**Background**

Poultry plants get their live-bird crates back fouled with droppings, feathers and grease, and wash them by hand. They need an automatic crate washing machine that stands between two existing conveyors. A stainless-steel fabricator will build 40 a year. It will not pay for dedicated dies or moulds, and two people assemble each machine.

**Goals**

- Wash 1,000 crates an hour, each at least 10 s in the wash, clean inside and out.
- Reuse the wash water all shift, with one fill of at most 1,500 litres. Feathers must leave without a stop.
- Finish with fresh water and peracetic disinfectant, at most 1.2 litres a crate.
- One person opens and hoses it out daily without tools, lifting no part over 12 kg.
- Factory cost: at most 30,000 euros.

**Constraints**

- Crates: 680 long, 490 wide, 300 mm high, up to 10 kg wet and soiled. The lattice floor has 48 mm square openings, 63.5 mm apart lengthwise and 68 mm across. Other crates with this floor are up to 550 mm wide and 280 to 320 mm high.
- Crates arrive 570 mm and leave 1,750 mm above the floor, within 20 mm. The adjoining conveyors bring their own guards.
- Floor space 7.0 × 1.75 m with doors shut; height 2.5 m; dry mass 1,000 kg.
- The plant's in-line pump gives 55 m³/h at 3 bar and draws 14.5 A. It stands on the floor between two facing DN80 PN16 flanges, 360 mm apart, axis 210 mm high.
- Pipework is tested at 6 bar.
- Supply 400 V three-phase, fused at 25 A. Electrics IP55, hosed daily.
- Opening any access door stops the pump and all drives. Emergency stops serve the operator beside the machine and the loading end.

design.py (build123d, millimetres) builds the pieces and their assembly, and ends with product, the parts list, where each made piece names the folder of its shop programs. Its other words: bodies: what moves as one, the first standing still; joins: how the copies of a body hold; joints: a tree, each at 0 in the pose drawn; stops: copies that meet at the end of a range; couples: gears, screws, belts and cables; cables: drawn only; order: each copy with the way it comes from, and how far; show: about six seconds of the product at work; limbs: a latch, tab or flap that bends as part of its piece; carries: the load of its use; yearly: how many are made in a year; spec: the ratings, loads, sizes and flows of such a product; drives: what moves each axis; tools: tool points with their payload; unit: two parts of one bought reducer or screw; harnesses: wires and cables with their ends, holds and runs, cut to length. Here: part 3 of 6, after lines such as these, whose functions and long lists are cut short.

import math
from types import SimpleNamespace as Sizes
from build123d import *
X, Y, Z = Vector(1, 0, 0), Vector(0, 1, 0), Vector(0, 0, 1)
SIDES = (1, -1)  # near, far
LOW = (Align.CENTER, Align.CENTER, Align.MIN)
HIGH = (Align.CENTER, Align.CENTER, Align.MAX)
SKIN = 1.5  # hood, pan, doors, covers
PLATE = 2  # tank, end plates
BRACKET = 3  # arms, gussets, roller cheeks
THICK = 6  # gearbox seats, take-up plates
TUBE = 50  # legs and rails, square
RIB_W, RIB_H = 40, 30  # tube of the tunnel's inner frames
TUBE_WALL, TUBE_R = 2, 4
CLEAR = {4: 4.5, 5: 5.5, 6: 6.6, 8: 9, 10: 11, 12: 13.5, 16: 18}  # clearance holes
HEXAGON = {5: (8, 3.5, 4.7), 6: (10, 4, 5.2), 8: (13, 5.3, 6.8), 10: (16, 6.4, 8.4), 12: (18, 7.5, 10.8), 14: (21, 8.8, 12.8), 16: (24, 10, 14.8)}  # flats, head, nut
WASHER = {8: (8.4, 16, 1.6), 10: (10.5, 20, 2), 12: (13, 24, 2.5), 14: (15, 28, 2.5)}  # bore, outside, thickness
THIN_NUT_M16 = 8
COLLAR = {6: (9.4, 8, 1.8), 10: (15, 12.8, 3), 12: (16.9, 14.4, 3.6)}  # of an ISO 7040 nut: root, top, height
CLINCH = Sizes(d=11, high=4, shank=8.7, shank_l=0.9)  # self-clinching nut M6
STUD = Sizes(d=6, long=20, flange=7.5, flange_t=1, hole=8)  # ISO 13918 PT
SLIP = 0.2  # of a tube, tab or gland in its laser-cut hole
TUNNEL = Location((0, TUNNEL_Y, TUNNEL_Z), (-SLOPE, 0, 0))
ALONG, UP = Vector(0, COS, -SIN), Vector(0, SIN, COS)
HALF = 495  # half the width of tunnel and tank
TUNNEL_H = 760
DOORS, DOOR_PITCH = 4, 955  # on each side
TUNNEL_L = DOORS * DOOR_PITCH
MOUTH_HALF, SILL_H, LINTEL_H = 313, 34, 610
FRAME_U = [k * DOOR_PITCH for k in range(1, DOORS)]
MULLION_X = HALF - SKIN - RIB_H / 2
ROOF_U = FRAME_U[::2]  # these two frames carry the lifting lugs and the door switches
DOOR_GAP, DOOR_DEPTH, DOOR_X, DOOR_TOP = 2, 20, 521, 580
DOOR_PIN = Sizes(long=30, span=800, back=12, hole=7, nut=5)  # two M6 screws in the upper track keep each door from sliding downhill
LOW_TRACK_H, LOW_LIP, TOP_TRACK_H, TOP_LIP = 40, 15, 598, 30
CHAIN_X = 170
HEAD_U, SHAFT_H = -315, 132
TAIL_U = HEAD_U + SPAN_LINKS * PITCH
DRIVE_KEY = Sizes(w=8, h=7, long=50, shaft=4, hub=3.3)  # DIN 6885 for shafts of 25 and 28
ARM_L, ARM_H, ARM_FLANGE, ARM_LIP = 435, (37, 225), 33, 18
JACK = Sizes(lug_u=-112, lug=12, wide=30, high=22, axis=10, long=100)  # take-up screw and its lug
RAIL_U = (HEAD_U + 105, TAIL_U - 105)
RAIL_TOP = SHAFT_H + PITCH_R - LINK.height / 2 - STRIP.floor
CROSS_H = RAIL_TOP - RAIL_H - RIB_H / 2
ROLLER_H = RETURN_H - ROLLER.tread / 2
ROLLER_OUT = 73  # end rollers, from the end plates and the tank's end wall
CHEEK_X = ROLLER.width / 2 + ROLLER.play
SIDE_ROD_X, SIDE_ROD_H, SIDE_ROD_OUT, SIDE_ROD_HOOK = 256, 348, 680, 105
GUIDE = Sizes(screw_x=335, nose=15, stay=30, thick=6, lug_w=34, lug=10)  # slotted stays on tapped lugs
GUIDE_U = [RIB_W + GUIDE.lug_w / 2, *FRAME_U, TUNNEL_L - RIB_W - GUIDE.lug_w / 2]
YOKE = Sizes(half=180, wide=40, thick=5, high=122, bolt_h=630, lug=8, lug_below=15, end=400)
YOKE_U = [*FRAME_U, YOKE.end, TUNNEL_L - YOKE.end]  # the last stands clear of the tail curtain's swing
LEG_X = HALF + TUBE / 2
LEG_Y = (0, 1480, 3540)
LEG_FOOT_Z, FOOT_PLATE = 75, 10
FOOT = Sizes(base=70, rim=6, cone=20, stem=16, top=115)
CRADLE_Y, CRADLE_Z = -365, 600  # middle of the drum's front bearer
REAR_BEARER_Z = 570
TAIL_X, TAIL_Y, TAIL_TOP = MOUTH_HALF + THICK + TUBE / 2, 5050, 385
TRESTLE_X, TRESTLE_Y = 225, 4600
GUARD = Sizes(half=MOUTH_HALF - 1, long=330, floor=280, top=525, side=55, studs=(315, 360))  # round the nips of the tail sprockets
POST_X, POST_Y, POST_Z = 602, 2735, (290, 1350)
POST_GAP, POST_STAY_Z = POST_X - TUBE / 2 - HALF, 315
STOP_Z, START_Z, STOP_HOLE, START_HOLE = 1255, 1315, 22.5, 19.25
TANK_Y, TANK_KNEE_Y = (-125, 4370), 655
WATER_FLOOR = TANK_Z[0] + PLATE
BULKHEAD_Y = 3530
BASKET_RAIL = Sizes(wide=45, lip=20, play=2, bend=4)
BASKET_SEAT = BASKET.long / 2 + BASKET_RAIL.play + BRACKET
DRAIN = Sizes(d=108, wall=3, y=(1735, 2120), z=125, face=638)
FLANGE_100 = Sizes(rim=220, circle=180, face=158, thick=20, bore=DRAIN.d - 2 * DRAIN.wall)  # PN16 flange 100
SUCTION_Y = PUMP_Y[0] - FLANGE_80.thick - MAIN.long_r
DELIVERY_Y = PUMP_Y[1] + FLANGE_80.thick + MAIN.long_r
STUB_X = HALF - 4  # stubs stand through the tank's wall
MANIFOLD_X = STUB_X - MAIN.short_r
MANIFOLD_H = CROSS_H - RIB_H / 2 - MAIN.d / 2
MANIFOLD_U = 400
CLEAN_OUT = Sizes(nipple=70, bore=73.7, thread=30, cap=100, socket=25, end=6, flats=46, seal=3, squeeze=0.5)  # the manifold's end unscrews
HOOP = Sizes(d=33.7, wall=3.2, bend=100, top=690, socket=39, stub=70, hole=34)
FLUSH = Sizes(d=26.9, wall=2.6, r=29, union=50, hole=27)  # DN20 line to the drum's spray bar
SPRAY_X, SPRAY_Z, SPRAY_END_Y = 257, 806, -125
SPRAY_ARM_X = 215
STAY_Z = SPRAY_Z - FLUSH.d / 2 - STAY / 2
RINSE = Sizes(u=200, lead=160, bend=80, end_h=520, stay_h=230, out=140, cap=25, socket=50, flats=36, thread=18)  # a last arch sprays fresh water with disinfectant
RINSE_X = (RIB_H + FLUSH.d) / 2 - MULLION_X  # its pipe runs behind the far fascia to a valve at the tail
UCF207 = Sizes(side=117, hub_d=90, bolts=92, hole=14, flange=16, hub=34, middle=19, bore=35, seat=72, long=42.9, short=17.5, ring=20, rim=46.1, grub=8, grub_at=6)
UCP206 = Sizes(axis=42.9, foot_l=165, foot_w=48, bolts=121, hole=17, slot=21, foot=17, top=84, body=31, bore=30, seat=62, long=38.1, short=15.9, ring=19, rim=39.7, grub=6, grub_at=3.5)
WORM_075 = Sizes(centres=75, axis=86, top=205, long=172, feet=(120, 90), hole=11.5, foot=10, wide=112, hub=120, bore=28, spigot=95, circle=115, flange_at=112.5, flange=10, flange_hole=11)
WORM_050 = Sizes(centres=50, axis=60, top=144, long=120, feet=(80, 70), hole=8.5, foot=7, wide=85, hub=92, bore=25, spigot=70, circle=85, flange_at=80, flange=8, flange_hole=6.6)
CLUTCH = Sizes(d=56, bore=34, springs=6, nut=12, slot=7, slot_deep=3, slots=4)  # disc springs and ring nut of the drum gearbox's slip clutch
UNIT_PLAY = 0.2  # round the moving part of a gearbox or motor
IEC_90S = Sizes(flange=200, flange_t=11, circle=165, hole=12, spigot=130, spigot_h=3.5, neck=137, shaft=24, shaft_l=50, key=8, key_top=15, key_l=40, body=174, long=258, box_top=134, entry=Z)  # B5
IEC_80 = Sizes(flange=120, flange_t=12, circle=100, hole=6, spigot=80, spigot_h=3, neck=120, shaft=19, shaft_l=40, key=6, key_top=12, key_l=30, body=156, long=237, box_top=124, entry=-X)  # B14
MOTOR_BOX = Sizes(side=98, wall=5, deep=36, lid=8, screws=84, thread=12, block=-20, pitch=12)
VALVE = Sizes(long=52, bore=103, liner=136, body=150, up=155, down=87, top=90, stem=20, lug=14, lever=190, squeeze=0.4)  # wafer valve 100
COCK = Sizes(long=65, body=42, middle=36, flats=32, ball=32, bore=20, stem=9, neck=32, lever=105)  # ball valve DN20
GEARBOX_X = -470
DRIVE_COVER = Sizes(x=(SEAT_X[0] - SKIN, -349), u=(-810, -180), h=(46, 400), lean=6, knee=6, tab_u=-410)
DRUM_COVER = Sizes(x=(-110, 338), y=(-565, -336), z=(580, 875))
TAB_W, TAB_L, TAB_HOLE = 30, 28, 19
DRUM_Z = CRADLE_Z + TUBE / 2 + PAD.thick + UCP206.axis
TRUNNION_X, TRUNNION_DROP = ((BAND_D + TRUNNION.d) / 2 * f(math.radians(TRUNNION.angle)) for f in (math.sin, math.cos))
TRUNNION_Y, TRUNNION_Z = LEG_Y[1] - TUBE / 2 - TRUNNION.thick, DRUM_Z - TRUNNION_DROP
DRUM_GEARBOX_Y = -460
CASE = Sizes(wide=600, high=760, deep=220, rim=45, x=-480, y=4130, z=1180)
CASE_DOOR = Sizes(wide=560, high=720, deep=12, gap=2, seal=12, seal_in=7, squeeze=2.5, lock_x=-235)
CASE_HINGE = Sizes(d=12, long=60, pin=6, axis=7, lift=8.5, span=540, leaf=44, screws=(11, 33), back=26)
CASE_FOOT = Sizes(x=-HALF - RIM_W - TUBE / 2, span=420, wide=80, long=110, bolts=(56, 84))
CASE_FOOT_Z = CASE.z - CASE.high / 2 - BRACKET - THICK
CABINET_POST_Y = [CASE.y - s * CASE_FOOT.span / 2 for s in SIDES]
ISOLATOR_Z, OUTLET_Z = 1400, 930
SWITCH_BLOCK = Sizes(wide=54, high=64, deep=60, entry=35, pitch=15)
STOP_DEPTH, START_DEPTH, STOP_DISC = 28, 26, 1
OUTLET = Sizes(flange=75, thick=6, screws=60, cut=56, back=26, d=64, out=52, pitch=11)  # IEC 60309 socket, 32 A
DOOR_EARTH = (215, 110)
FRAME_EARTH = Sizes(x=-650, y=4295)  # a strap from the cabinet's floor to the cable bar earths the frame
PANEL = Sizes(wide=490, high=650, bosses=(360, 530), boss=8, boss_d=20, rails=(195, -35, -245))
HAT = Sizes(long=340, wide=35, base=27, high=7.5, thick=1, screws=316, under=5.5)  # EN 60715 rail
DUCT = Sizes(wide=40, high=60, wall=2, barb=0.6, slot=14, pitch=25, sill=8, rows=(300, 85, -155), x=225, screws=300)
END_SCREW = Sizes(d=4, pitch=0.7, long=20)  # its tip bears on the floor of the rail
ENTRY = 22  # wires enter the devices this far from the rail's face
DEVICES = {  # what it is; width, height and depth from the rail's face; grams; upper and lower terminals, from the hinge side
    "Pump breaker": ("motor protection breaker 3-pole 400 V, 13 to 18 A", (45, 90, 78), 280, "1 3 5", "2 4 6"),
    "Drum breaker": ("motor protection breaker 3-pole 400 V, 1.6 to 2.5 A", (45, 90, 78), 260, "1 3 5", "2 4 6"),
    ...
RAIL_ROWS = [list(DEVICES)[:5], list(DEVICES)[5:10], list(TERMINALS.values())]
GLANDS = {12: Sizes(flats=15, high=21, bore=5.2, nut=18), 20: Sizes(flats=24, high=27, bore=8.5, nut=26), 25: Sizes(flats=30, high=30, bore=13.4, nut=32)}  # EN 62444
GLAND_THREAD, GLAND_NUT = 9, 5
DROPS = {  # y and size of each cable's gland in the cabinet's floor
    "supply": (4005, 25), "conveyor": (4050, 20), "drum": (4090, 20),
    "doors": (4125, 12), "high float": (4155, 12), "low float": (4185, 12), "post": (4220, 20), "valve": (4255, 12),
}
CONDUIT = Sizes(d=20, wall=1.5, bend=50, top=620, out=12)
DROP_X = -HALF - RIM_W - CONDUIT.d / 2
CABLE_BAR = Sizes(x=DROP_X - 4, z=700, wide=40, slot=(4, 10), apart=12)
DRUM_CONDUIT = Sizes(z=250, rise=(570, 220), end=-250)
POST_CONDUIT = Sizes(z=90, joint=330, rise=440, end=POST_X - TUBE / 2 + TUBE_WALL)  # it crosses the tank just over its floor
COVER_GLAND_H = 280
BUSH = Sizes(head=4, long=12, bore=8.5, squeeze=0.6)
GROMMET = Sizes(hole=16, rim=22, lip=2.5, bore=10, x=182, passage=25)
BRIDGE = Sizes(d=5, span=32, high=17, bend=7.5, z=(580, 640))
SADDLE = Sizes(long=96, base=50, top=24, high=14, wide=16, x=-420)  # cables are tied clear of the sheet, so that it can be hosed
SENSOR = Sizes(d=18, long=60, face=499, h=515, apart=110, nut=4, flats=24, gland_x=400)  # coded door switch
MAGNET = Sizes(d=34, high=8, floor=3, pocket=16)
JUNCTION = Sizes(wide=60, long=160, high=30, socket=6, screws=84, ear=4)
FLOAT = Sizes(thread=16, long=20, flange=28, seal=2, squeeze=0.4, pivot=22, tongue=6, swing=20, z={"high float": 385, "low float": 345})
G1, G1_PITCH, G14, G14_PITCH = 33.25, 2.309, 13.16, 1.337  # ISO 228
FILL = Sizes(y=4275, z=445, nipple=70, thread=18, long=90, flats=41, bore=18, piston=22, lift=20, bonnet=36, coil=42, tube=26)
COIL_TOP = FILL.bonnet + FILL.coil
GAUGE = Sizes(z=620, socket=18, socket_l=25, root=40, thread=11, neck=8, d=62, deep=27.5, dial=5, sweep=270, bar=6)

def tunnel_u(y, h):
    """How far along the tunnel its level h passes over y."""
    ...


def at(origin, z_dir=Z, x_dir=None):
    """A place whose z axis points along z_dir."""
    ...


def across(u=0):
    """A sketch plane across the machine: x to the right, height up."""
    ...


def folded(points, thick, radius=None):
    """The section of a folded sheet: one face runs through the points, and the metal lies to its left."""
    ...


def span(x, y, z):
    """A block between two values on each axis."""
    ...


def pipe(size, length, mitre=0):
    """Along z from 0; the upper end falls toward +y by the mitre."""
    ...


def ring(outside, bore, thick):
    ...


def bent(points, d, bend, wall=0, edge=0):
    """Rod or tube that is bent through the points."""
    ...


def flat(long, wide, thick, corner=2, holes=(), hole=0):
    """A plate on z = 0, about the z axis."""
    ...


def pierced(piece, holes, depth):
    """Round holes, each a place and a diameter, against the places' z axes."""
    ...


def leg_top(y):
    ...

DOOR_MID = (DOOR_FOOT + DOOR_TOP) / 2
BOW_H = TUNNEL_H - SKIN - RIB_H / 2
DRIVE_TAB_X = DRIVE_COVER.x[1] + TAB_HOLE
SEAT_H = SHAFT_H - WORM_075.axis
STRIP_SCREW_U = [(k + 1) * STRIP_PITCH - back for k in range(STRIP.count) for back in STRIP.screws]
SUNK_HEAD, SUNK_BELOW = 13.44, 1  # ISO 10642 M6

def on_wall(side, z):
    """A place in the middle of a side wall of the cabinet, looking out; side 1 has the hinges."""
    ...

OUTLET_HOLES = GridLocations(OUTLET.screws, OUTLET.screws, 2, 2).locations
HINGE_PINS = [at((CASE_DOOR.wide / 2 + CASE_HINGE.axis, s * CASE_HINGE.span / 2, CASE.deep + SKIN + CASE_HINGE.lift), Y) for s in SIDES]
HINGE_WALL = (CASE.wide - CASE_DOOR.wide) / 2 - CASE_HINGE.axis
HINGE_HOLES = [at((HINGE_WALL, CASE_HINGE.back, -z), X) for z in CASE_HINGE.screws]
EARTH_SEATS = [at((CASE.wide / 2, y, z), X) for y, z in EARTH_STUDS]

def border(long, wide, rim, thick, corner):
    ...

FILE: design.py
def make_cabinet_seal():
    d = CASE_DOOR
    return border(d.wide - 2 * d.seal_in, d.high - 2 * d.seal_in, d.seal, d.deep + d.gap - SKIN + d.squeeze, d.seal + 5)


def hinge_half(ridge, align):
    """Half a bullet hinge on the z axis; its welding ridge points along ridge."""
    h = CASE_HINGE
    with BuildPart() as barrel:
        Cylinder(h.d / 2, h.long / 2, align=align)
        with Locations(ridge * (h.axis - 1.5)):
            Box(3, 3, h.long / 2, align=align)
    return barrel.part


def make_hinge_pin_half():
    """Its leaf reaches round the cabinet's edge."""
    h = CASE_HINGE
    with BuildPart() as barrel:
        add(hinge_half(Y, HIGH))
        Cylinder(h.pin / 2, h.long / 3, align=LOW)
        for x, y in ((0, h.lift), (HINGE_WALL, h.back + h.d)):
            add(span((x, HINGE_WALL + BRACKET), (h.lift - BRACKET, y), (-h.leaf, 0)))
        with Locations(*HINGE_HOLES):
            Cylinder(CLEAR[6] / 2, BRACKET, align=LOW, mode=Mode.SUBTRACT)
    return barrel.part


def make_hinge_cap_half():
    with BuildPart() as barrel:
        add(hinge_half(-X, LOW))
        Cylinder(CASE_HINGE.pin / 2 + 0.05, CASE_HINGE.long / 3 + 2, align=LOW, mode=Mode.SUBTRACT)
    return barrel.part


LOCK_GRIP = CASE_DOOR.deep + CASE_DOOR.gap + SKIN
TONGUE, TONGUE_W, TONGUE_LAND, TONGUE_RAMP, TONGUE_SQUARE = 4, 18, 6, 3, 8.4


def make_lock_body():
    """The door's face is z = 0."""
    with BuildPart() as body:
        Cylinder(14, 5, align=LOW)
        Cylinder(11, LOCK_GRIP - UNIT_PLAY, align=HIGH)
        Cylinder(8.1, 5, align=LOW, mode=Mode.SUBTRACT)
        Hole(6.1)
    return body.part


def make_lock_spindle():
    with BuildPart() as spindle:
        Cylinder(6, LOCK_GRIP, align=HIGH)
        Cylinder(8, 1, align=LOW)
        Box(7, 7, 5, align=LOW)
        with Locations((0, 0, -LOCK_GRIP - TONGUE)):
            Box(TONGUE_SQUARE, TONGUE_SQUARE, TONGUE, align=LOW)
            Cylinder(3, 12, align=LOW, mode=Mode.SUBTRACT)
    return spindle.part


def make_lock_tongue():
    with BuildPart() as tongue:
        with BuildSketch(Plane.XY.offset(-LOCK_GRIP)):
            with Locations((-13, 0)):
                SlotCenterToCenter(26, TONGUE_W)
            Rectangle(TONGUE_SQUARE, TONGUE_SQUARE, mode=Mode.SUBTRACT)
        extrude(amount=-TONGUE)
        with BuildSketch(Plane.YZ.offset(-TONGUE_W / 2)):  # ramps draw the door onto its seal
            with Locations((0, -LOCK_GRIP)):
                Polygon((TONGUE_LAND / 2, 0), (TONGUE_W / 2, -TONGUE_RAMP), (TONGUE_W / 2, 0), align=None)
            mirror(about=Plane.YZ)
        extrude(amount=-2 * TONGUE_W, mode=Mode.SUBTRACT)
    return tongue.part


SWITCH_POLES = {str(2 * k + 1 + (s > 0)): at(((k - 1) * SWITCH_BLOCK.pitch, s * SWITCH_BLOCK.high / 2, SWITCH_BLOCK.entry), Y * s) for s in SIDES for k in range(3)}
OUTLET_POLES = {pin: at(((k - 1.5) * OUTLET.pitch, 0, -OUTLET.back), -Z) for k, pin in enumerate(("L1", "L2", "L3", "PE"))}


def make_main_switch():
    with BuildPart() as block:
        Box(SWITCH_BLOCK.wide, SWITCH_BLOCK.high, SWITCH_BLOCK.deep, align=LOW)
        Cylinder(11, 16, align=LOW, mode=Mode.SUBTRACT)
    return pierced(block.part, [(pole, 7) for pole in SWITCH_POLES.values()], 10)


def make_pump_socket():
    """The wall's face is z = 0; its sprung lid is shut."""
    with BuildPart() as socket:
        add(flat(OUTLET.flange, OUTLET.flange, OUTLET.thick, 6, OUTLET_HOLES, CLEAR[5]))
        Cylinder(OUTLET.cut / 2 - 1, OUTLET.back, align=HIGH)
        Cylinder(OUTLET.d / 2, OUTLET.out, align=LOW)
        with Locations((0, 0, OUTLET.out)):
            Cylinder(OUTLET.d / 2 + 3, 8)
            with Locations((0, OUTLET.d / 2 + 5)):
                Cylinder(5, 30, rotation=(0, 90, 0))
    return pierced(socket.part, [(pole, 6) for pole in OUTLET_POLES.values()], 10)


def make_main_switch_plate():
    """The wall's face is z = 0."""
    with BuildPart() as plate:
        Cylinder(33, 8, align=LOW)
        Cylinder(11, 14, align=HIGH)
        Hole(4.1)
    return plate.part


def make_main_switch_knob():
    with BuildPart() as knob:
        with Locations((0, 0, 8 + UNIT_PLAY)):
            Cylinder(24, 8, align=LOW)
            Box(48, 12, 26, align=LOW)
            Cylinder(4, 22, align=HIGH)
    return knob.part


PANEL_HOLES = [(s * PANEL.bosses[0] / 2, t * PANEL.bosses[1] / 2) for s in SIDES for t in SIDES]
RAIL_HOLES = [Pos(s * HAT.screws / 2, y) for y in PANEL.rails for s in SIDES]
DUCT_MID = (DUCT.rows[0] + DUCT.rows[-1]) / 2
ROW_DUCTS, SIDE_DUCTS = [Pos(0, y) for y in DUCT.rows], [at((s * DUCT.x, DUCT_MID, 0), Z, Y) for s in SIDES]
DUCT_HOLES = [duct * Pos(s * DUCT.screws / 2, 0) for duct in ROW_DUCTS + SIDE_DUCTS for s in SIDES]
ROW_DUCT_L, SIDE_DUCT_L = 2 * DUCT.x - DUCT.wide - 2 * DUCT.wall, DUCT.rows[0] - DUCT.rows[-1] + DUCT.wide


def make_mounting_plate():
    with BuildPart() as plate:
        add(flat(PANEL.wide, PANEL.high, BRACKET, 5, PANEL_HOLES, CLEAR[6]))
        with Locations(*RAIL_HOLES, *DUCT_HOLES):
            Hole(CLINCH.shank / 2)
    return plate.part


def make_panel_boss():
    return ring(PANEL.boss_d, 6, PANEL.boss)  # tapped M6


def make_top_hat_rail():
    with BuildPart() as rail:
        Box(HAT.long, HAT.base, HAT.high, align=LOW)
        with Locations((0, 0, HAT.high)):
            Box(HAT.long, HAT.wide, HAT.thick, align=HIGH)
            Box(HAT.long, HAT.base - 2 * HAT.thick, HAT.high - HAT.thick, align=HIGH, mode=Mode.SUBTRACT)
        with GridLocations(HAT.screws, 0, 2, 1):
            Hole(CLEAR[6] / 2)
    return rail.part


def poles(name):
    """Where each wire leaves a device on its rail."""
    sold, (wide, high, deep), grams, *sides = DEVICES[name]
    rows = [side.split() for side in sides]
    return {pin: at((wide / 2 - (k + 0.5) * wide / len(row), s * high / 2, ENTRY), Y * s) for s, row in zip(SIDES, rows) for k, pin in enumerate(row)}


def rail_device(name):
    """The rail runs along x with its face on z = 0; the terminals open toward +y and -y, their screws to the front."""
    wide, high, deep = DEVICES[name][1]
    with BuildPart() as case:
        Box(wide, 0.6 * high, deep, align=LOW)
        with Locations((0, 0, -HAT.under)):
            Box(wide, high, 0.7 * deep + HAT.under, align=LOW)
        Box(wide, HAT.wide - 3, HAT.under, align=HIGH, mode=Mode.SUBTRACT)
        Box(wide, HAT.wide + 0.2, HAT.thick + 0.2, align=HIGH, mode=Mode.SUBTRACT)
        for pole in poles(name).values():
            with Locations(pole):
                Box(5, 7, 9, align=HIGH, mode=Mode.SUBTRACT)
                with Locations(at((0, ENTRY - 0.7 * deep, -5), -Y)):
                    Cylinder(2.2, 3, align=HIGH, mode=Mode.SUBTRACT)
    return case.part


def make_end_stop():
    case = rail_device("End stop")
    with BuildPart() as stop:
        add(case)
        Hole(END_SCREW.d / 2)
    return stop.part


def duct_barbs(long):
    return [span((-long / 2, long / 2), (s * DUCT.wide / 2, s * (DUCT.wide / 2 - DUCT.barb)), (DUCT.high - DUCT.wall, DUCT.high - 2 * DUCT.wall)) for s in SIDES]


def wire_duct(long, gates=()):
    """Along x on z = 0. At the gates, where other ducts join, its fingers are broken out."""
    with BuildPart() as duct:
        Box(long, DUCT.wide, DUCT.high, align=LOW)
        with Locations((0, 0, DUCT.wall)):
            Box(long, DUCT.wide - 2 * DUCT.wall, DUCT.high, align=LOW, mode=Mode.SUBTRACT)
        with BuildSketch(Plane.XY.offset(DUCT.sill)):
            with GridLocations(DUCT.pitch, 0, 2 * int((long - DUCT.pitch) / 2 // DUCT.pitch) + 1, 1):
                Rectangle(DUCT.slot, DUCT.wide)
            for x in gates:
                with Locations((x, 0)):
                    Rectangle(DUCT.wide, DUCT.wide)
        extrude(amount=DUCT.high, mode=Mode.SUBTRACT)
        add(duct_barbs(long), mode=Mode.SUBTRACT)
        with GridLocations(DUCT.screws, 0, 2, 1):
            Hole(CLEAR[6] / 2)
    return duct.part


def duct_lid(long):
    with BuildPart() as lid:
        with Locations((0, 0, DUCT.high + DUCT.wall)):
            Box(long, DUCT.wide + DUCT.wall, 3 * DUCT.wall, align=HIGH)
        Box(long, DUCT.wide, DUCT.high, align=LOW, mode=Mode.SUBTRACT)
        add(duct_barbs(long))
    return lid.part


# ---- Cable ways
DRUM_CONDUIT_WAY = [(DROP_X, y, z) for y, z in ((DROPS["drum"][0], CONDUIT.top), (DROPS["drum"][0], DRUM_CONDUIT.z), *zip(DRUM_CONDUIT.rise, (DRUM_CONDUIT.z, CRADLE_Z)), (DRUM_CONDUIT.end, CRADLE_Z))]
POST_CONDUIT_WAY = [(DROP_X, DROPS["post"][0], CONDUIT.top), *[(x, y, POST_CONDUIT.z) for x, y in ((DROP_X, DROPS["post"][0]), (DROP_X, POST_Y), (POST_CONDUIT.joint, POST_Y))]]
SWAN_NECK_WAY = [(x, POST_Y, z) for x, z in ((POST_CONDUIT.joint, POST_CONDUIT.z), (POST_CONDUIT.rise, POST_CONDUIT.z), (POST_CONDUIT.rise, POST_STAY_Z), (POST_CONDUIT.end, POST_STAY_Z))]
BRIDGE_WAY = [(s * BRIDGE.span / 2, 0, z) for s, z in ((1, 0), (1, BRIDGE.high), (-1, BRIDGE.high), (-1, 0))]


def make_drum_conduit():
    return bent(DRUM_CONDUIT_WAY, CONDUIT.d, CONDUIT.bend, CONDUIT.wall)


def make_post_conduit():
    return bent(POST_CONDUIT_WAY, CONDUIT.d, CONDUIT.bend, CONDUIT.wall)


def make_swan_neck():
    return bent(SWAN_NECK_WAY, CONDUIT.d, CONDUIT.bend, CONDUIT.wall)


def make_tunnel_conduit():
    return pipe(CONDUIT, TUNNEL_L + 2 * CONDUIT.out)


def make_tie_bridge():
    return bent(BRIDGE_WAY, BRIDGE.d, BRIDGE.bend)


def make_cable_saddle():
    half = [(SADDLE.top / 2, SADDLE.high), (SADDLE.base / 2, 0), (SADDLE.long / 2, 0)]
    with BuildPart() as saddle:
        with BuildSketch(across()):
            add(folded([*[(-x, z) for x, z in reversed(half)], *half], SKIN))
        extrude(amount=SADDLE.wide / 2, both=True)
    return saddle.part


def make_conduit_bush():
    """The conduit's end is z = 0."""
    with BuildPart() as bush:
        Cylinder(CONDUIT.d / 2, BUSH.head, align=LOW)
        Cylinder(CONDUIT.d / 2 - CONDUIT.wall + BUSH.squeeze, BUSH.long, align=HIGH)
        Hole(BUSH.bore / 2)
    return bush.part


def make_grommet():
    """The tube's face is z = 0."""
    with BuildPart() as grommet:
        Cylinder(GROMMET.hole / 2, TUBE_WALL, align=HIGH)
        with Locations((0, 0, 0), (0, 0, -TUBE_WALL - GROMMET.lip)):
            Cylinder(GROMMET.rim / 2, GROMMET.lip, align=LOW)
        Hole(GROMMET.bore / 2)
    return grommet.part


def gland(size):
    """The wall's face is z = 0; the cap is drawn tight on its cable."""
    g = GLANDS[size]
    with BuildPart() as body:
        Cylinder(g.flats / 2 - 0.5, g.high, align=LOW)
        fillet(body.edges().sort_by(Axis.Z)[-1], size / 5)
        for z, high in ((0, 3), (0.4 * g.high, 0.35 * g.high)):
            with BuildSketch(Plane.XY.offset(z)):
                RegularPolygon(g.flats / 2, 6, major_radius=False)
            extrude(amount=high)
        Cylinder(size / 2, GLAND_THREAD, align=HIGH)
        Hole(g.bore / 2)
        Cylinder(g.bore / 2 + 1, g.high, mode=Mode.SUBTRACT)
    return body.part


def gland_nut(size):
    return hex_nut(size, GLAND_NUT, GLANDS[size].nut)


# ---- Sensors and fresh water
def make_switch_bracket():
    return flat(SENSOR.apart + RIB_W, RIB_W, BRACKET, 10, [(s * SENSOR.apart / 2, 0) for s in SIDES], SENSOR.d + 0.5)


def make_door_switch():
    """Its sensing face is z = 0."""
    with BuildPart() as barrel:
        Cylinder(SENSOR.d / 2, SENSOR.long, align=HIGH)
        chamfer(barrel.edges().filter_by(GeomType.CIRCLE), 1)
    return barrel.part


def make_door_magnet():
    with BuildPart() as magnet:
        Cylinder(MAGNET.d / 2, MAGNET.high, align=LOW)
        fillet(magnet.edges().sort_by(Axis.Z)[-1], 2)
        with Locations((0, 0, MAGNET.high)):
            CounterBoreHole(CLEAR[6] / 2, MAGNET.pocket / 2, MAGNET.high - MAGNET.floor)
    return magnet.part


SWITCH_SOCKETS = {(s, t): at((s * (JUNCTION.wide / 2 + JUNCTION.socket), t * SENSOR.apart / 2, JUNCTION.high / 2), X * s) for s in SIDES for t in SIDES}
LINE_SOCKETS = {t: at((0, t * (JUNCTION.long / 2 + JUNCTION.socket), JUNCTION.high / 2), Y * t) for t in SIDES}
JUNCTION_HOLES = [Pos(s * JUNCTION.screws / 2, 0) for s in SIDES]
M12_DEPTH = 9


def make_junction_box():
    sockets = [*SWITCH_SOCKETS.values(), *LINE_SOCKETS.values()]
    with BuildPart() as box:
        add(flat(JUNCTION.wide, JUNCTION.long, JUNCTION.high, 6))
        add(flat(JUNCTION.screws + 20, 24, JUNCTION.ear, 6, JUNCTION_HOLES, CLEAR[6]))
        with Locations(*sockets):
            Cylinder(8, JUNCTION.socket, align=HIGH)
            Cylinder(6, M12_DEPTH + 1, align=HIGH, mode=Mode.SUBTRACT)
            Cylinder(4, M12_DEPTH + 1, align=HIGH)
    return box.part


def make_bridging_plug():
    with BuildPart() as plug:
        Cylinder(7.5, 24, align=LOW)
        fillet(plug.edges().sort_by(Axis.Z)[-1], 3)
        Cylinder(6, M12_DEPTH, align=HIGH)
        Cylinder(4.1, M12_DEPTH, align=HIGH, mode=Mode.SUBTRACT)
    return plug.part


FLOAT_PIVOT = at((0, 0, FLOAT.pivot), -X, Z)


def make_float_switch():
    """The tank wall's inner face is z = 0, y is up. The float's tongue swings in the fork."""
    with BuildPart() as stem:
        with Locations((0, 0, -FLOAT.long)):
            Cylinder(FLOAT.thread / 2, FLOAT.long + FLOAT.pivot + 8, align=LOW)
        with Locations((0, 0, FLOAT.seal - FLOAT.squeeze)):
            Cylinder(FLOAT.flange / 2, 5, align=LOW)
        with BuildSketch(FLOAT_PIVOT):
            Circle(FLOAT.tongue / 2 + SLIP)
            with Locations(Rot(0, 0, 0), Rot(0, 0, -FLOAT.swing)):
                Rectangle(FLOAT.thread, FLOAT.tongue, align=(Align.MIN, Align.CENTER))
            Circle(1, mode=Mode.SUBTRACT)
        extrude(amount=FLOAT.tongue / 2 + SLIP, both=True, mode=Mode.SUBTRACT)
    return stem.part


def make_float():
    """Along x from its pivot."""
    with BuildPart() as body:
        with Locations(at((14, 0, 0), X)):
            Cylinder(9, 55, align=LOW)
        fillet(body.edges().filter_by(GeomType.CIRCLE), 3)
        with BuildSketch():
            SlotCenterPoint((8, 0), (0, 0), FLOAT.tongue)
            Circle(1.1, mode=Mode.SUBTRACT)
        extrude(amount=FLOAT.tongue / 2, both=True)
    return body.part


def make_fill_nipple():
    with BuildPart() as nipple:
        Cylinder(G1 / 2, FILL.nipple, align=LOW)
        Cylinder(HOOP.d / 2, FILL.nipple - FILL.thread - 4, align=LOW)
        Hole(HOOP.d / 2 - HOOP.wall)
    return nipple.part


def make_fill_valve():
    """The water runs along x, the piston lifts along z."""
    with BuildPart() as body:
        with BuildSketch(Plane.YZ):
            RegularPolygon(FILL.flats / 2, 6, major_radius=False)
        extrude(amount=FILL.long / 2, both=True)
        Cylinder(FILL.long / 2 - FILL.thread - 2, FILL.bonnet, align=LOW)
        Cylinder(FILL.tube / 2, COIL_TOP + GLAND_NUT, align=LOW)
        with Locations(*[at((s * FILL.long / 2, 0, 0), X * s) for s in SIDES]):  # G1 ports
            CounterBoreHole(FILL.bore / 2, G1 / 2, FILL.thread + 2)
        with Locations((0, 0, -FILL.piston / 2)):
            Cylinder((FILL.piston + UNIT_PLAY) / 2, 3 * FILL.piston + FILL.lift, align=LOW, mode=Mode.SUBTRACT)
    return body.part


def make_fill_valve_piston():
    with BuildPart() as piston:
        with Locations((0, 0, -FILL.piston / 2)):
            Cylinder(FILL.piston / 2, 3 * FILL.piston, align=LOW)
    return piston.part


COIL_LEAD = Pos(0, -FILL.coil / 2 - 5, COIL_TOP)


def make_fill_valve_coil():
    with BuildPart() as coil:
        with BuildSketch(Plane.XY.offset(FILL.bonnet)):
            RectangleRounded(FILL.coil, FILL.coil, 8)
            Circle(FILL.tube / 2, mode=Mode.SUBTRACT)
        extrude(amount=FILL.coil)
        with Locations(COIL_LEAD):
            Cylinder(8, 26, align=HIGH)
    return coil.part


DIAL_Z = GAUGE.neck + GAUGE.deep - GAUGE.dial


def make_pressure_gauge():
    """The thread's shoulder is z = 0."""
    with BuildPart() as case:
        with Locations((0, 0, GAUGE.neck)):
            Cylinder(GAUGE.d / 2, GAUGE.deep, align=LOW)
        fillet(case.edges().filter_by(GeomType.CIRCLE), 1.5)
        Box(14, 14, GAUGE.neck, align=LOW)
        Cylinder(G14 / 2, GAUGE.thread, align=HIGH)
        with Locations((0, 0, DIAL_Z)):
            Cylinder(GAUGE.d / 2 - 2.5, GAUGE.dial, align=LOW, mode=Mode.SUBTRACT)
            Cylinder(1.05, 8, align=HIGH, mode=Mode.SUBTRACT)
    return case.part


def make_gauge_dial():
    with BuildPart() as dial:
        with BuildSketch(Plane.XY.offset(DIAL_Z)):
            Circle(GAUGE.d / 2 - 2.5)
            Circle(1.05, mode=Mode.SUBTRACT)
            with PolarLocations(0.38 * GAUGE.d, 13, 90 - GAUGE.sweep / 2, GAUGE.sweep, endpoint=True):
                Rectangle(4, 0.8, mode=Mode.SUBTRACT)
        extrude(amount=0.5)
    return dial.part


def make_gauge_pointer():
    with BuildPart() as pointer:
        with BuildSketch(Plane.XY.offset(DIAL_Z + 0.7)):
            Circle(3)
            with Locations(Rot(0, 0, GAUGE.sweep / 2)):
                Polygon((-1.5, -8), (1.5, -8), (0.3, 22), (-0.3, 22), align=None)
        extrude(amount=0.5)
        with Locations((0, 0, DIAL_Z + 0.7)):
            Cylinder(1, 8.6, align=HIGH)
    return pointer.part


# ---- Bought units
def worm_pair(box, motor, play=0):
    """Blanks of the wheel and of the worm's thread."""
    thread = 0.75 * motor.shaft + 3
    wheel = Cylinder(box.centres - thread - UNIT_PLAY + play, box.bore + 2 * play, mode=Mode.PRIVATE)
    worm = Cylinder(thread + play, box.centres + 2 * play, mode=Mode.PRIVATE)
    return at((0, 0, box.axis), Y) * wheel, at((0, 0, box.axis + box.centres), X) * worm


def worm_case(box, motor):
    """The feet stand on z = 0, the output runs along y, the motor seats on the -x side."""
    side, worm = box.hub / 2 - 5, box.axis + box.centres
    with BuildPart() as case:
        Box(box.long, box.feet[1] - 2.6 * box.hole, box.top, align=LOW)
        with Locations((0, 0, 0), (0, 0, box.top - box.foot)):
            Box(box.feet[0] + 2 * box.hole, box.wide, box.foot, align=LOW)
        with GridLocations(*box.feet, 2, 2):
            Cylinder(box.hole / 2, 3 * box.top, mode=Mode.SUBTRACT)
        with Locations(at((0, 0, box.axis), Y)):
            Cylinder(box.circle / 2 - 5.6, 2 * side)
            with PolarLocations(box.circle / 2, 4, 45):
                Cylinder(8, 2 * side)
            Cylinder(box.spigot / 2, box.hub - 4)
            Cylinder(0.8 * box.bore + UNIT_PLAY, 2 * box.hub, mode=Mode.SUBTRACT)
        with Locations(at((-box.flange_at, 0, worm), X)):
            Cylinder(0.75 * motor.shaft + 4, box.flange_at - box.long / 2 + 2, align=LOW)
            Cylinder(motor.flange / 2, box.flange, align=LOW)
            Cylinder(motor.spigot / 2, 5, align=LOW, mode=Mode.SUBTRACT)
            Cylinder(0.75 * motor.shaft + UNIT_PLAY, box.flange_at + box.long / 2 - 6, align=LOW, mode=Mode.SUBTRACT)
            with PolarLocations(motor.circle / 2, 4, 45):
                Cylinder(box.flange_hole / 2, 2 * box.flange, mode=Mode.SUBTRACT)
        add(worm_pair(box, motor, UNIT_PLAY), mode=Mode.SUBTRACT)
    return case.part


def worm_output(box, motor):
    with BuildPart() as sleeve:
        add(worm_pair(box, motor)[0])
        with Locations(at((0, 0, box.axis), Y)):
            Cylinder(0.8 * box.bore, box.hub)
            Cylinder(box.bore / 2, box.hub, mode=Mode.SUBTRACT)
        with Locations((0, 0, box.axis)):
            Box(DRIVE_KEY.w, box.hub, box.bore / 2 + DRIVE_KEY.hub, align=LOW, mode=Mode.SUBTRACT)
    return sleeve.part


def make_drum_gearbox_output():
    """The wheel drives the sleeve through a slip clutch, which is set by the ring nut on the front end."""
    box, c = WORM_050, CLUTCH
    front = Plane(at((0, box.hub / 2, box.axis), Y))
    with BuildPart() as sleeve:
        add(worm_output(box, IEC_80))
        with BuildSketch(front):
            Circle(c.d / 2)
            Circle(c.bore / 2, mode=Mode.SUBTRACT)
        extrude(amount=c.springs + c.nut)
        with BuildSketch(front.offset(c.springs)):
            with PolarLocations(c.d / 2, c.slots):
                Rectangle(2 * c.slot_deep, c.slot)
        extrude(amount=c.nut, mode=Mode.SUBTRACT)
    return sleeve.part


def worm_input(box, motor):
    with BuildPart() as worm:
        add(worm_pair(box, motor)[1])
        with Locations(at((6 - box.flange_at, 0, box.axis + box.centres), X)):
            Cylinder(0.75 * motor.shaft, box.flange_at + box.long / 2 - 12.3, align=LOW)
            Cylinder(motor.shaft / 2, motor.shaft_l - 5, align=LOW, mode=Mode.SUBTRACT)
            Box(motor.key, motor.key_top + 0.3, motor.shaft_l - 5, align=(Align.CENTER, Align.MIN, Align.MIN), mode=Mode.SUBTRACT)
    return worm.part


def rotor(m, play=0):
    return Pos(0, 0, -0.45 * m.long) * Cylinder(0.22 * m.body + play, 0.35 * m.long + 2 * play, mode=Mode.PRIVATE)


def terminal_box(m):
    """The middle of a motor's terminal box: y points to its lid, z to its gland."""
    return at((0, m.box_top - MOTOR_BOX.lid - MOTOR_BOX.deep / 2, -0.19 * m.body - m.flange_t - 0.62 * MOTOR_BOX.side), m.entry, Y.cross(m.entry))


BOX_RIM, BOX_GLAND = at((0, MOTOR_BOX.deep / 2, 0), Y), Pos(0, 0, MOTOR_BOX.side / 2)
LID_HOLES = GridLocations(MOTOR_BOX.screws, MOTOR_BOX.screws, 2, 2).locations
MOTOR_POLES = {pin: Pos((k - 1.5) * MOTOR_BOX.pitch, 0, MOTOR_BOX.block) for k, pin in enumerate(("U", "V", "W", "PE"))}


def box_room():
    """The hollow of a terminal box, round its corner posts and its terminal block, and the holes that lead into it."""
    b = MOTOR_BOX
    with BuildPart() as room:
        Box(b.side - 2 * b.wall, b.deep, b.side - 2 * b.wall)
        with Locations(*[BOX_RIM * hole for hole in LID_HOLES]):
            Cylinder(6, b.deep, align=HIGH, mode=Mode.SUBTRACT)
            Cylinder(2, b.thread, align=HIGH)
        add(span((-2.2 * b.pitch, 2.2 * b.pitch), (-b.deep / 2, 8), (b.block - 16, b.block)), mode=Mode.SUBTRACT)
        with Locations(*MOTOR_POLES.values()):
            Cylinder(2.5, 9, align=HIGH)
        with Locations(BOX_GLAND):
            Cylinder(10, b.wall, align=HIGH)
    return room.part


def make_motor_box_lid():
    return flat(MOTOR_BOX.side + 4, MOTOR_BOX.side + 4, MOTOR_BOX.lid, 5, LID_HOLES, CLEAR[4])


def motor_case(m):
    """The flange's face lies on z = 0, the motor runs down -z, the terminal box faces +y."""
    front, back = -0.19 * m.body - m.flange_t, 0.4 * m.body - m.long
    with BuildPart() as case:
        with BuildSketch(Plane.XY.offset(front)):
            Circle(0.44 * m.body)
            with PolarLocations(0.45 * m.body, 24):
                Rectangle(0.1 * m.body, 0.02 * m.body)
        extrude(amount=back - front)
        with Locations((0, 0, front)):
            Cylinder(0.48 * m.body, 0.12 * m.body, align=HIGH)
            Cylinder(m.neck / 2, -front, align=LOW)
        Cylinder(m.flange / 2, m.flange_t, align=HIGH)
        Cylinder(m.spigot / 2, m.spigot_h, align=LOW)
        with PolarLocations(m.circle / 2, 4, 45):
            Cylinder(m.hole / 2, 2 * m.flange_t, mode=Mode.SUBTRACT)
        with Locations(terminal_box(m) * BOX_RIM):
            Box(MOTOR_BOX.side, MOTOR_BOX.side, m.box_top - MOTOR_BOX.lid - 0.4 * m.body, align=HIGH)
        add(terminal_box(m) * box_room(), mode=Mode.SUBTRACT)
        Cylinder(m.shaft / 2 + 0.1, 3 * m.long, mode=Mode.SUBTRACT)
        add(rotor(m, UNIT_PLAY), mode=Mode.SUBTRACT)
    return case.part


def motor_cowl(m):
    with BuildPart() as cowl:
        with Locations((0, 0, -m.long)):
            Cylinder(m.body / 2, 0.4 * m.body, align=LOW)
        fillet(cowl.edges().group_by(Axis.Z)[0], 0.05 * m.body)
        with Locations((0, 0, 3 - m.long)):
            Cylinder(0.47 * m.body, m.body, align=LOW, mode=Mode.SUBTRACT)
        with BuildSketch(Plane.XY.offset(-m.long)):  # air grille
            with PolarLocations(0.27 * m.body, 16):
                Rectangle(0.24 * m.body, 6)
        extrude(amount=4, mode=Mode.SUBTRACT)
    return cowl.part


def motor_shaft(m):
    with BuildPart() as shaft:
        with Locations((0, 0, m.shaft_l)):
            Cylinder(m.shaft / 2, m.shaft_l + m.long - 0.1 * m.body, align=HIGH)
        chamfer(shaft.edges().group_by(Axis.Z)[-1], 1)
        add(rotor(m))
        with Locations((0, 0, m.shaft_l / 2)):
            Box(m.key, m.key_top, m.key_l, align=(Align.CENTER, Align.MIN, Align.CENTER))
        with Locations((0, 0, 0.2 * m.body - m.long)):  # fan
            Cylinder(0.1 * m.body, 0.16 * m.body)
            with PolarLocations(0.22 * m.body, 7):
                Box(0.28 * m.body, 3, 0.16 * m.body)
    return shaft.part


def make_flange_bearing():
    """Housing and outer ring; the back seats on z = 0."""
    b = UCF207
    with BuildPart() as housing:
        with BuildSketch():
            RectangleRounded(b.side, b.side, (b.side - b.bolts) / 2)
            with GridLocations(b.bolts, b.bolts, 2, 2):
                Circle(b.hole / 2, mode=Mode.SUBTRACT)
        extrude(amount=b.flange)
        with Locations((0, 0, b.flange)):
            Cone(b.hub_d / 2 + 3, b.hub_d / 2 - 2, b.hub - b.flange, align=LOW)
        fillet(housing.edges().group_by(Axis.Z)[-1], 3)
        with Locations(at((0, 0, (b.flange + b.hub) / 2), Y)):  # grease nipple
            Cylinder(3.5, b.hub_d / 2 + 6, align=LOW)
            Cylinder(2.2, b.hub_d / 2 + 11, align=LOW)
        Hole(b.rim / 2 + 0.05)
        with Locations(at((0, 0, b.middle + b.ring / 2)), at((0, 0, b.middle - b.ring / 2), -Z)):
            Cylinder(b.seat / 2 - 2, b.hub, align=LOW, mode=Mode.SUBTRACT)
    return housing.part


def make_pillow_block():
    """Housing and outer ring about the shaft's axis z; the foot lies toward -y."""
    b = UCP206
    hub = b.top - b.axis
    with BuildPart() as housing:
        with BuildSketch(Plane.ZX.offset(-b.axis)):
            RectangleRounded(b.foot_w, b.foot_l, 0.3 * b.foot_w)
            with GridLocations(0, b.bolts, 1, 2):
                SlotOverall(b.slot, b.hole, rotation=90, mode=Mode.SUBTRACT)
        extrude(amount=b.foot)
        with BuildSketch():
            Circle(hub)
            Polygon((-1.12 * hub, b.foot / 2 - b.axis), (1.12 * hub, b.foot / 2 - b.axis), (hub, 0), (-hub, 0), align=None)
        extrude(amount=b.body / 2, both=True)
        with Locations(Rot(0, 0, 50) * at((0, 0, 0), Y)):  # grease nipple
            Cylinder(3.5, hub + 3, align=LOW)
            Cylinder(2.2, hub + 7, align=LOW)
        Hole(b.rim / 2 + 0.05)
        with Locations(*[at((0, 0, s * b.ring / 2), Z * s) for s in SIDES]):
            Cylinder(b.seat / 2 - 2, b.body / 2, align=LOW, mode=Mode.SUBTRACT)
    return housing.part


GRUB_ANGLES = (30, 150)


def grub_places(b):
    """Where the tips of a bearing's grub screws meet the shaft, about the middle of its race."""
    return [Rot(0, 0, angle) * at((b.bore / 2, 0, b.long - b.short - b.grub_at), X) for angle in GRUB_ANGLES]


def inner_ring(b):
    """The race lies about z = 0, the long end toward +z."""
    with BuildPart() as ring:
        with Locations((0, 0, -b.short)):
            Cylinder(b.rim / 2, b.long, align=LOW)
        Hole(b.bore / 2)
        with Locations(*grub_places(b)):
            Cylinder(b.grub / 2, b.bore / 2, mode=Mode.SUBTRACT)
    return ring.part


def make_levelling_foot():
    f = FOOT
    with BuildPart() as foot:
        with BuildSketch(Plane.XZ):
            Polygon((0, 0), (f.base / 2, 0), (f.base / 2, f.rim), (f.base / 3, f.cone - 6), (12, f.cone), (11, f.cone + 10), (f.stem / 2, f.cone + 12), (f.stem / 2, f.top), (0, f.top), align=None)
        revolve(axis=Axis.Z)
    return foot.part


STOP_TRAVEL, START_TRAVEL = 5, 2


def make_emergency_stop_body():
    """The panel's face is z = 0."""
    with BuildPart() as body:
        Cylinder(14.75, 8, align=LOW)
        Cylinder(11, STOP_DEPTH, align=HIGH)
        with Locations((0, 0, -STOP_TRAVEL)):
            Cylinder(8.1, 20, align=LOW, mode=Mode.SUBTRACT)
    return body.part


def make_emergency_stop_head():
    with BuildPart() as head:
        with Locations((0, 0, 9 + STOP_TRAVEL)):
            Cylinder(20, 11, align=LOW)
        fillet(head.edges().group_by(Axis.Z)[-1], 8)
        Cylinder(8, 15, align=LOW)
    return head.part


def make_start_button_body():
    """The panel's face is z = 0."""
    with BuildPart() as body:
        Cylinder(11, 2, align=LOW)
        Cylinder(9.5, START_DEPTH, align=HIGH)
        with Locations((0, 0, -8 - START_TRAVEL)):
            Cylinder(7.6, 20, align=LOW, mode=Mode.SUBTRACT)
    return body.part


def make_start_button_head():
    with BuildPart() as head:
        with Locations((0, 0, -8)):
            Cylinder(7.5, 12, align=LOW)
    return head.part


def make_weld_stud():
    with BuildPart() as stud:
        Cylinder(STUD.flange / 2, STUD.flange_t, align=LOW)
        Cylinder(STUD.d / 2, STUD.long, align=LOW)
    return stud.part


def hex_bolt(d, length):
    with BuildPart() as bolt:
        with BuildSketch():
            RegularPolygon(HEXAGON[d][0] / 2, 6, major_radius=False)
        extrude(amount=HEXAGON[d][1])
        Cylinder(d / 2, length, align=HIGH)
    return bolt.part


def locking_nut(d):
    root, top, high = COLLAR[d]
    with BuildPart() as nut:
        add(hex_nut(d))
        with Locations((0, 0, HEXAGON[d][2])):
            Cone(root / 2, top / 2, high, align=LOW)
        Hole(d / 2)
    return nut.part


def make_clinch_nut():
    with BuildPart() as nut:
        Cylinder(CLINCH.d / 2, CLINCH.high, align=LOW)
        Cylinder(CLINCH.shank / 2, CLINCH.shank_l, align=HIGH)
        Hole(3)
    return nut.part


def hex_nut(d, high=None, flats=None):
    with BuildPart() as nut:
        with BuildSketch():
            RegularPolygon((flats or HEXAGON[d][0]) / 2, 6, major_radius=False)
            Circle(d / 2, mode=Mode.SUBTRACT)
        extrude(amount=high or HEXAGON[d][2])
    return nut.part


def washer(d):
    bore, outside, thick = WASHER[d]
    return ring(outside, bore, thick)


def pan_screw(d, length):
    with BuildPart() as screw:
        Cylinder(d, 0.78 * d, align=LOW)
        fillet(screw.edges().sort_by(Axis.Z)[-1], 0.4 * d)
        Cylinder(d / 2, length, align=HIGH)
        with BuildSketch(Plane.XY.offset(0.3 * d)):
            Rectangle(d, d / 5)
            Rectangle(d / 5, d)
        extrude(amount=d, mode=Mode.SUBTRACT)
    return screw.part

def sunk_screw(d, length):
    with BuildPart() as screw:
        Cone(d / 2, SUNK_HEAD / 2, (SUNK_HEAD - d) / 2, align=HIGH)
        Cylinder(d / 2, length, align=HIGH)
        with BuildSketch():
            RegularPolygon(2, 6, major_radius=False)
        extrude(amount=-2.5, mode=Mode.SUBTRACT)
    return screw.part


def set_screw(d, length):
    with BuildPart() as screw:
        Cylinder(d / 2, length, align=HIGH)
        chamfer(screw.edges().sort_by(Axis.Z)[0], 0.6)
        with BuildSketch():
            RegularPolygon(d / 4, 6, major_radius=False)
        extrude(amount=-d / 2.5, mode=Mode.SUBTRACT)
    return screw.part


# ---- Where each copy stands. Pairs are listed near side first.
def on_tunnel(origin, z_dir=Z, x_dir=None):
    return TUNNEL * at(origin, z_dir, x_dir)


def upright(u):
    """A flat plate across the tunnel, whose thickness runs from u toward the head."""
    return on_tunnel((0, u, 0), -Y)


FLIP = Rot(180, 0, 0)
HEAD = on_tunnel((0, HEAD_U, SHAFT_H), X)
TAIL = on_tunnel((0, TAIL_U, SHAFT_H), X)
DRUM = at((0, 0, DRUM_Z), Y, -X)
SPROCKETS = [shaft * Pos(0, 0, s * CHAIN_X) for shaft in (HEAD, TAIL) for s in SIDES]
BEARING_SEATS = [(on_tunnel((s * (MOUTH_HALF + wall), u, SHAFT_H), X * s, Y * s), wall) for u, wall in ((HEAD_U, BRACKET), (TAIL_U, THICK)) for s in SIDES]
BEARING_HOLES = [(seat * Pos(a * UCF207.bolts / 2, b * UCF207.bolts / 2), wall) for seat, wall in BEARING_SEATS for a in SIDES for b in SIDES]
PILLOW = at((0, CRADLE_Y, DRUM_Z), -Y, X)
PILLOW_HOLES = [Pos(s * UCP206.bolts / 2, CRADLE_Y, DRUM_Z - UCP206.axis + UCP206.foot) for s in SIDES]
TRUNNIONS = [at((s * TRUNNION_X, TRUNNION_Y - CHEEK_X, TRUNNION_Z), -Y) for s in SIDES]
CONVEYOR_BOX = on_tunnel((GEARBOX_X, HEAD_U, SEAT_H), Z, Y)
DRUM_BOX = at((0, DRUM_GEARBOX_Y, DRUM_Z - WORM_050.axis), Z, -X)
CONVEYOR_MOTOR, DRUM_MOTOR = (place * at((-box.flange_at, 0, box.axis + box.centres), X) for place, box in ((CONVEYOR_BOX, WORM_075), (DRUM_BOX, WORM_050)))
CONVEYOR_FEET, DRUM_FEET = ([place * Pos(a * box.feet[0] / 2, b * box.feet[1] / 2) for a in SIDES for b in SIDES] for place, box in ((CONVEYOR_BOX, WORM_075), (DRUM_BOX, WORM_050)))
CONVEYOR_STUDS, DRUM_STUDS = ([place * Rot(0, 0, 45 + 90 * k) * Pos(0, m.circle / 2) for k in range(4)] for place, m in ((CONVEYOR_MOTOR, IEC_90S), (DRUM_MOTOR, IEC_80)))
LEGS = [*[(s * LEG_X, y) for y in LEG_Y for s in SIDES], *[(s * TAIL_X, TAIL_Y) for s in SIDES]]
DOOR_SPOTS = [(s, (k + 0.5) * DOOR_PITCH) for s in SIDES for k in range(DOORS)]
DOOR_PLACES = [on_tunnel((s * DOOR_X, u, DOOR_MID), X * s, Y * s) for s, u in DOOR_SPOTS]
END_ROLLER_U = (-PLATE - ROLLER_OUT, TUNNEL_L + PLATE + ROLLER_OUT)
TANK_ROLLER_U = tunnel_u(TANK_Y[1] + ROLLER_OUT, ROLLER_H)  # this pair carries the chains over the tank's end wall
CHEEK_WAYS = [*zip(END_ROLLER_U, (ALONG, -ALONG)), (TANK_ROLLER_U, -Y)]  # toward the wall that carries them
ROLLER_SPOTS = [(s, u) for u in (*END_ROLLER_U, *FRAME_U, TANK_ROLLER_U) for s in SIDES]
ROLLERS = [on_tunnel((s * CHAIN_X, u, ROLLER_H), X) for s, u in ROLLER_SPOTS]
VALVES = [Pos(DRAIN.face + VALVE.long / 2 - VALVE.squeeze, y, DRAIN.z) for y in DRAIN.y]
VALVE_HOLES = [valve * Rot(angle, 0, 0) * at((0, 0, FLANGE_100.circle / 2), X) for valve in VALVES for angle in (-22.5, 22.5, 157.5, 202.5)]
CURTAIN_U = (0, TUNNEL_L + PLATE)
GUIDE_SEATS = [on_tunnel((s * GUIDE.screw_x, u, SIDE_ROD_H - GUIDE.thick / 2), Z, X * s) for u in GUIDE_U for s in SIDES]
YOKE_SCREWS = [on_tunnel((s * YOKE.half, u, YOKE.bolt_h), X * s) for u in YOKE_U for s in SIDES]
STRIP_SCREWS = [on_tunnel((s * CHAIN_X, RAIL_U[0] + u, RAIL_TOP)) for u in STRIP_SCREW_U for s in SIDES]
JACKS = [on_tunnel((s * (MOUTH_HALF + THICK + JACK.axis), TAIL_U, SHAFT_H), -Y, Z) for s in SIDES]
SPRAY_AIM = Vector(-SPRAY_X, 0, DRUM_Z - SPRAY_Z).normalized()
SPRAY_TIP_Y = SPRAY_END_Y - COCK.long - FLUSH.r
FLUSH_VALVE = Pos(SPRAY_X, SPRAY_END_Y - COCK.long / 2, SPRAY_Z)
RINSE_ARCH = on_tunnel((0, RINSE.u, 0))
RINSE_VALVE = on_tunnel((RINSE_X, TUNNEL_L + RINSE.out + COCK.long / 2, HOOP.top))
RINSE_INLET = RINSE_VALVE * at((0, COCK.long / 2, 0), Y)
COCKS = {"Flush valve": FLUSH_VALVE, "Rinse valve": RINSE_VALVE}
COCK_NUT = Pos(0, 0, COCK.neck + UNIT_PLAY + BRACKET)
MANIFOLD_END = on_tunnel((MANIFOLD_X, MANIFOLD_U, MANIFOLD_H), -Y)
MANIFOLD_SEAL = MANIFOLD_END * Pos(0, 0, CLEAN_OUT.nipple - CLEAN_OUT.squeeze)
TAIL_GUARD = Pos(0, TAIL_Y + TUBE / 2, GUARD.floor)
BASKET_ENDS = [at((0, BULKHEAD_Y + BASKET_SEAT + s * BASKET_SEAT, 0), Z, X * s) for s in SIDES]
STOP, START = (at((POST_X + TUBE / 2, POST_Y, z), X) for z in (STOP_Z, START_Z))
SUCTION_BOX = Pos(HALF - PLATE - 0.5, SUCTION_Y, WATER_FLOOR)
BASKET_SOLE = BASKET_ENDS[0] * Pos(0, RIB_H / 2 + BRACKET - BASKET_RAIL.wide, WATER_FLOOR)
DRIVE_TAB = on_tunnel((DRIVE_TAB_X, DRIVE_COVER.tab_u, ARM_H[1]), Z, Y)
COVER_STUDS = [Pos(x - s * TAB_HOLE, CRADLE_Y, CRADLE_Z + TUBE / 2) for x, s in zip(DRUM_COVER.x, SIDES)]
CABINET = at((CASE.x, CASE.y, CASE.z), -X, -Y)
CABINET_DOOR = CABINET * Pos(0, 0, CASE.deep + LOCK_GRIP)
LOCK = CABINET_DOOR * Pos(CASE_DOOR.lock_x, 0)
HINGES = [CABINET * pin for pin in HINGE_PINS]
STOP_WALL, ISOLATOR, PUMP_SOCKET = (CABINET * on_wall(side, z) for side, z in ((-1, STOP_Z), (1, ISOLATOR_Z), (1, OUTLET_Z)))
TAIL_STOP = STOP_WALL * Pos(0, 0, STOP_DISC)
CABINET_FEET = [Pos(CASE_FOOT.x, y, CASE_FOOT_Z) for y in CABINET_POST_Y]
EARTHS = [*[CABINET * seat for seat in EARTH_SEATS], CABINET_DOOR * Pos(*DOOR_EARTH), Pos(FRAME_EARTH.x, FRAME_EARTH.y, CASE.z - CASE.high / 2), at((CABLE_BAR.x, FRAME_EARTH.y, CABLE_BAR.z), X)]
EARTH_BASES = [stud * Pos(0, 0, -wall) * FLIP for stud, wall in zip(EARTHS, (SKIN, SKIN, SKIN, BRACKET, BRACKET))]
EARTH_TAGS = [base * Pos(0, 0, HEXAGON[6][2]) for base in EARTH_BASES]
PANEL_BOSSES = [CABINET * Pos(x, y, SKIN) for x, y in PANEL_HOLES]
PANEL_FACE = CABINET * Pos(0, 0, SKIN + PANEL.boss + BRACKET)
HAT_RAILS = [PANEL_FACE * Pos(0, y) for y in PANEL.rails]
MOTOR_BOXES = [CONVEYOR_MOTOR * terminal_box(IEC_90S), DRUM_MOTOR * terminal_box(IEC_80)]
DOOR_PINS = [on_tunnel((s * (DOOR_X - DOOR_PIN.back), u + t * DOOR_PIN.span / 2, TOP_TRACK_H)) for s, u in DOOR_SPOTS for t in SIDES]
SENSOR_SPOTS = [(s, u - t * SENSOR.apart / 2) for s in SIDES for u in ROOF_U for t in SIDES]  # in the order of the doors
SENSORS = [on_tunnel((s * SENSOR.face, u, SENSOR.h), X * s) for s, u in SENSOR_SPOTS]
SENSOR_SEAT = MULLION_X - RIB_H / 2 - SENSOR.face
MAGNETS = [on_tunnel((s * (DOOR_X - SKIN - PANEL.boss), u, SENSOR.h), X * -s) for s, u in SENSOR_SPOTS]
JUNCTIONS = [on_tunnel((0, u, TUNNEL_H + PANEL.boss)) for u in ROOF_U]
JUNCTION_EARS = [box * hole for box in JUNCTIONS for hole in JUNCTION_HOLES]
FLOATS = [at((PLATE - HALF, DROPS[name][0], z), X) for name, z in FLOAT.z.items()]
FILL_VALVE = Pos(FILL.thread - STUB_X - FILL.nipple - FILL.long / 2, FILL.y, FILL.z)
GAUGE_SEAT = at((MANIFOLD_X, DELIVERY_Y + GAUGE.root + GAUGE.socket_l, GAUGE.z), Y, -X)
TRESTLE_U = tunnel_u(TRESTLE_Y, CROSS_H - RIB_H / 2)
GLAND_SEATS = {  # place, size, and the wall that its nut draws on
    **{name: (at((DROP_X, y, CASE_FOOT_Z + THICK), -Z), size, BRACKET) for name, (y, size) in DROPS.items()},
    **{f"door {k + 1}": (on_tunnel((s * SENSOR.gland_x, u, TUNNEL_H)), 12, SKIN) for k, (s, u) in enumerate(SENSOR_SPOTS)},
    "drive cover": (on_tunnel((GEARBOX_X, DRIVE_COVER.u[1] + PLATE, COVER_GLAND_H), Y), 20, PLATE),
}


def on_rails():
    """Each row stands shoulder to shoulder between two end stops, in the middle of its rail."""
    places = {name: [] for name in DEVICES}
    for rail, devices in zip(HAT_RAILS, RAIL_ROWS):
        row = ["End stop", *devices, "End stop"]
        widths = [DEVICES[name][1][0] for name in row]
        for k, name in enumerate(row):
            places[name].append(rail * Pos((sum(widths) - widths[k]) / 2 - sum(widths[:k]), 0, HAT.high))
    return places | {"End stop screw": [stop * Pos(0, 0, END_SCREW.long + HAT.thick - HAT.high) for stop in places["End stop"]]}


PLACES = {
    # frame
    "Front leg": [Pos(x, y, LEG_FOOT_Z) for x, y in LEGS[0:2]],
    "Middle leg": [Pos(x, y, LEG_FOOT_Z) for x, y in LEGS[2:4]],
    "Rear leg": [Pos(x, y, LEG_FOOT_Z) for x, y in LEGS[4:6]],
    "Tail leg": [Pos(x, y, LEG_FOOT_Z) for x, y in LEGS[6:8]],
    "Tube cap": [*[at((x, y, leg_top(y)), UP) for x, y in LEGS[:6]], *[Pos(x, y, TAIL_TOP) for x, y in LEGS[6:]], *[at((s * LEG_X, CRADLE_Y - TUBE / 2, CRADLE_Z), -Y) for s in SIDES], BASKET_SOLE],
    "Arm cap": [at((SPRAY_ARM_X, LEG_Y[0], STAY_Z), -X)],
    "Beam cap": [
        *[on_tunnel((s * (TRESTLE_X + RIB_H / 2), TRESTLE_U, CROSS_H), X * s) for s in SIDES],
        *[on_tunnel((s * (MULLION_X - RIB_H / 2), u, BOW_H), X * s) for u in YOKE_U[-2:] for s in SIDES],
    ],
    "Foot plate": [Pos(x, y, LEG_FOOT_Z - FOOT_PLATE) for x, y in LEGS],
    "Levelling foot": [Pos(x, y, 0) for x, y in LEGS],
    "Foot lock nut": [Pos(x, y, LEG_FOOT_Z - FOOT_PLATE - THIN_NUT_M16) for x, y in LEGS],
    "Cradle arm": [at((LEG_X, CRADLE_Y - TUBE / 2, CRADLE_Z), Y)],
    "Far cradle arm": [at((-LEG_X, CRADLE_Y - TUBE / 2, CRADLE_Z), Y)],
    "Front drum bearer": [at((-HALF, CRADLE_Y, CRADLE_Z), X)],
    "Drum bearer": [at((-HALF, LEG_Y[1], REAR_BEARER_Z), X)],
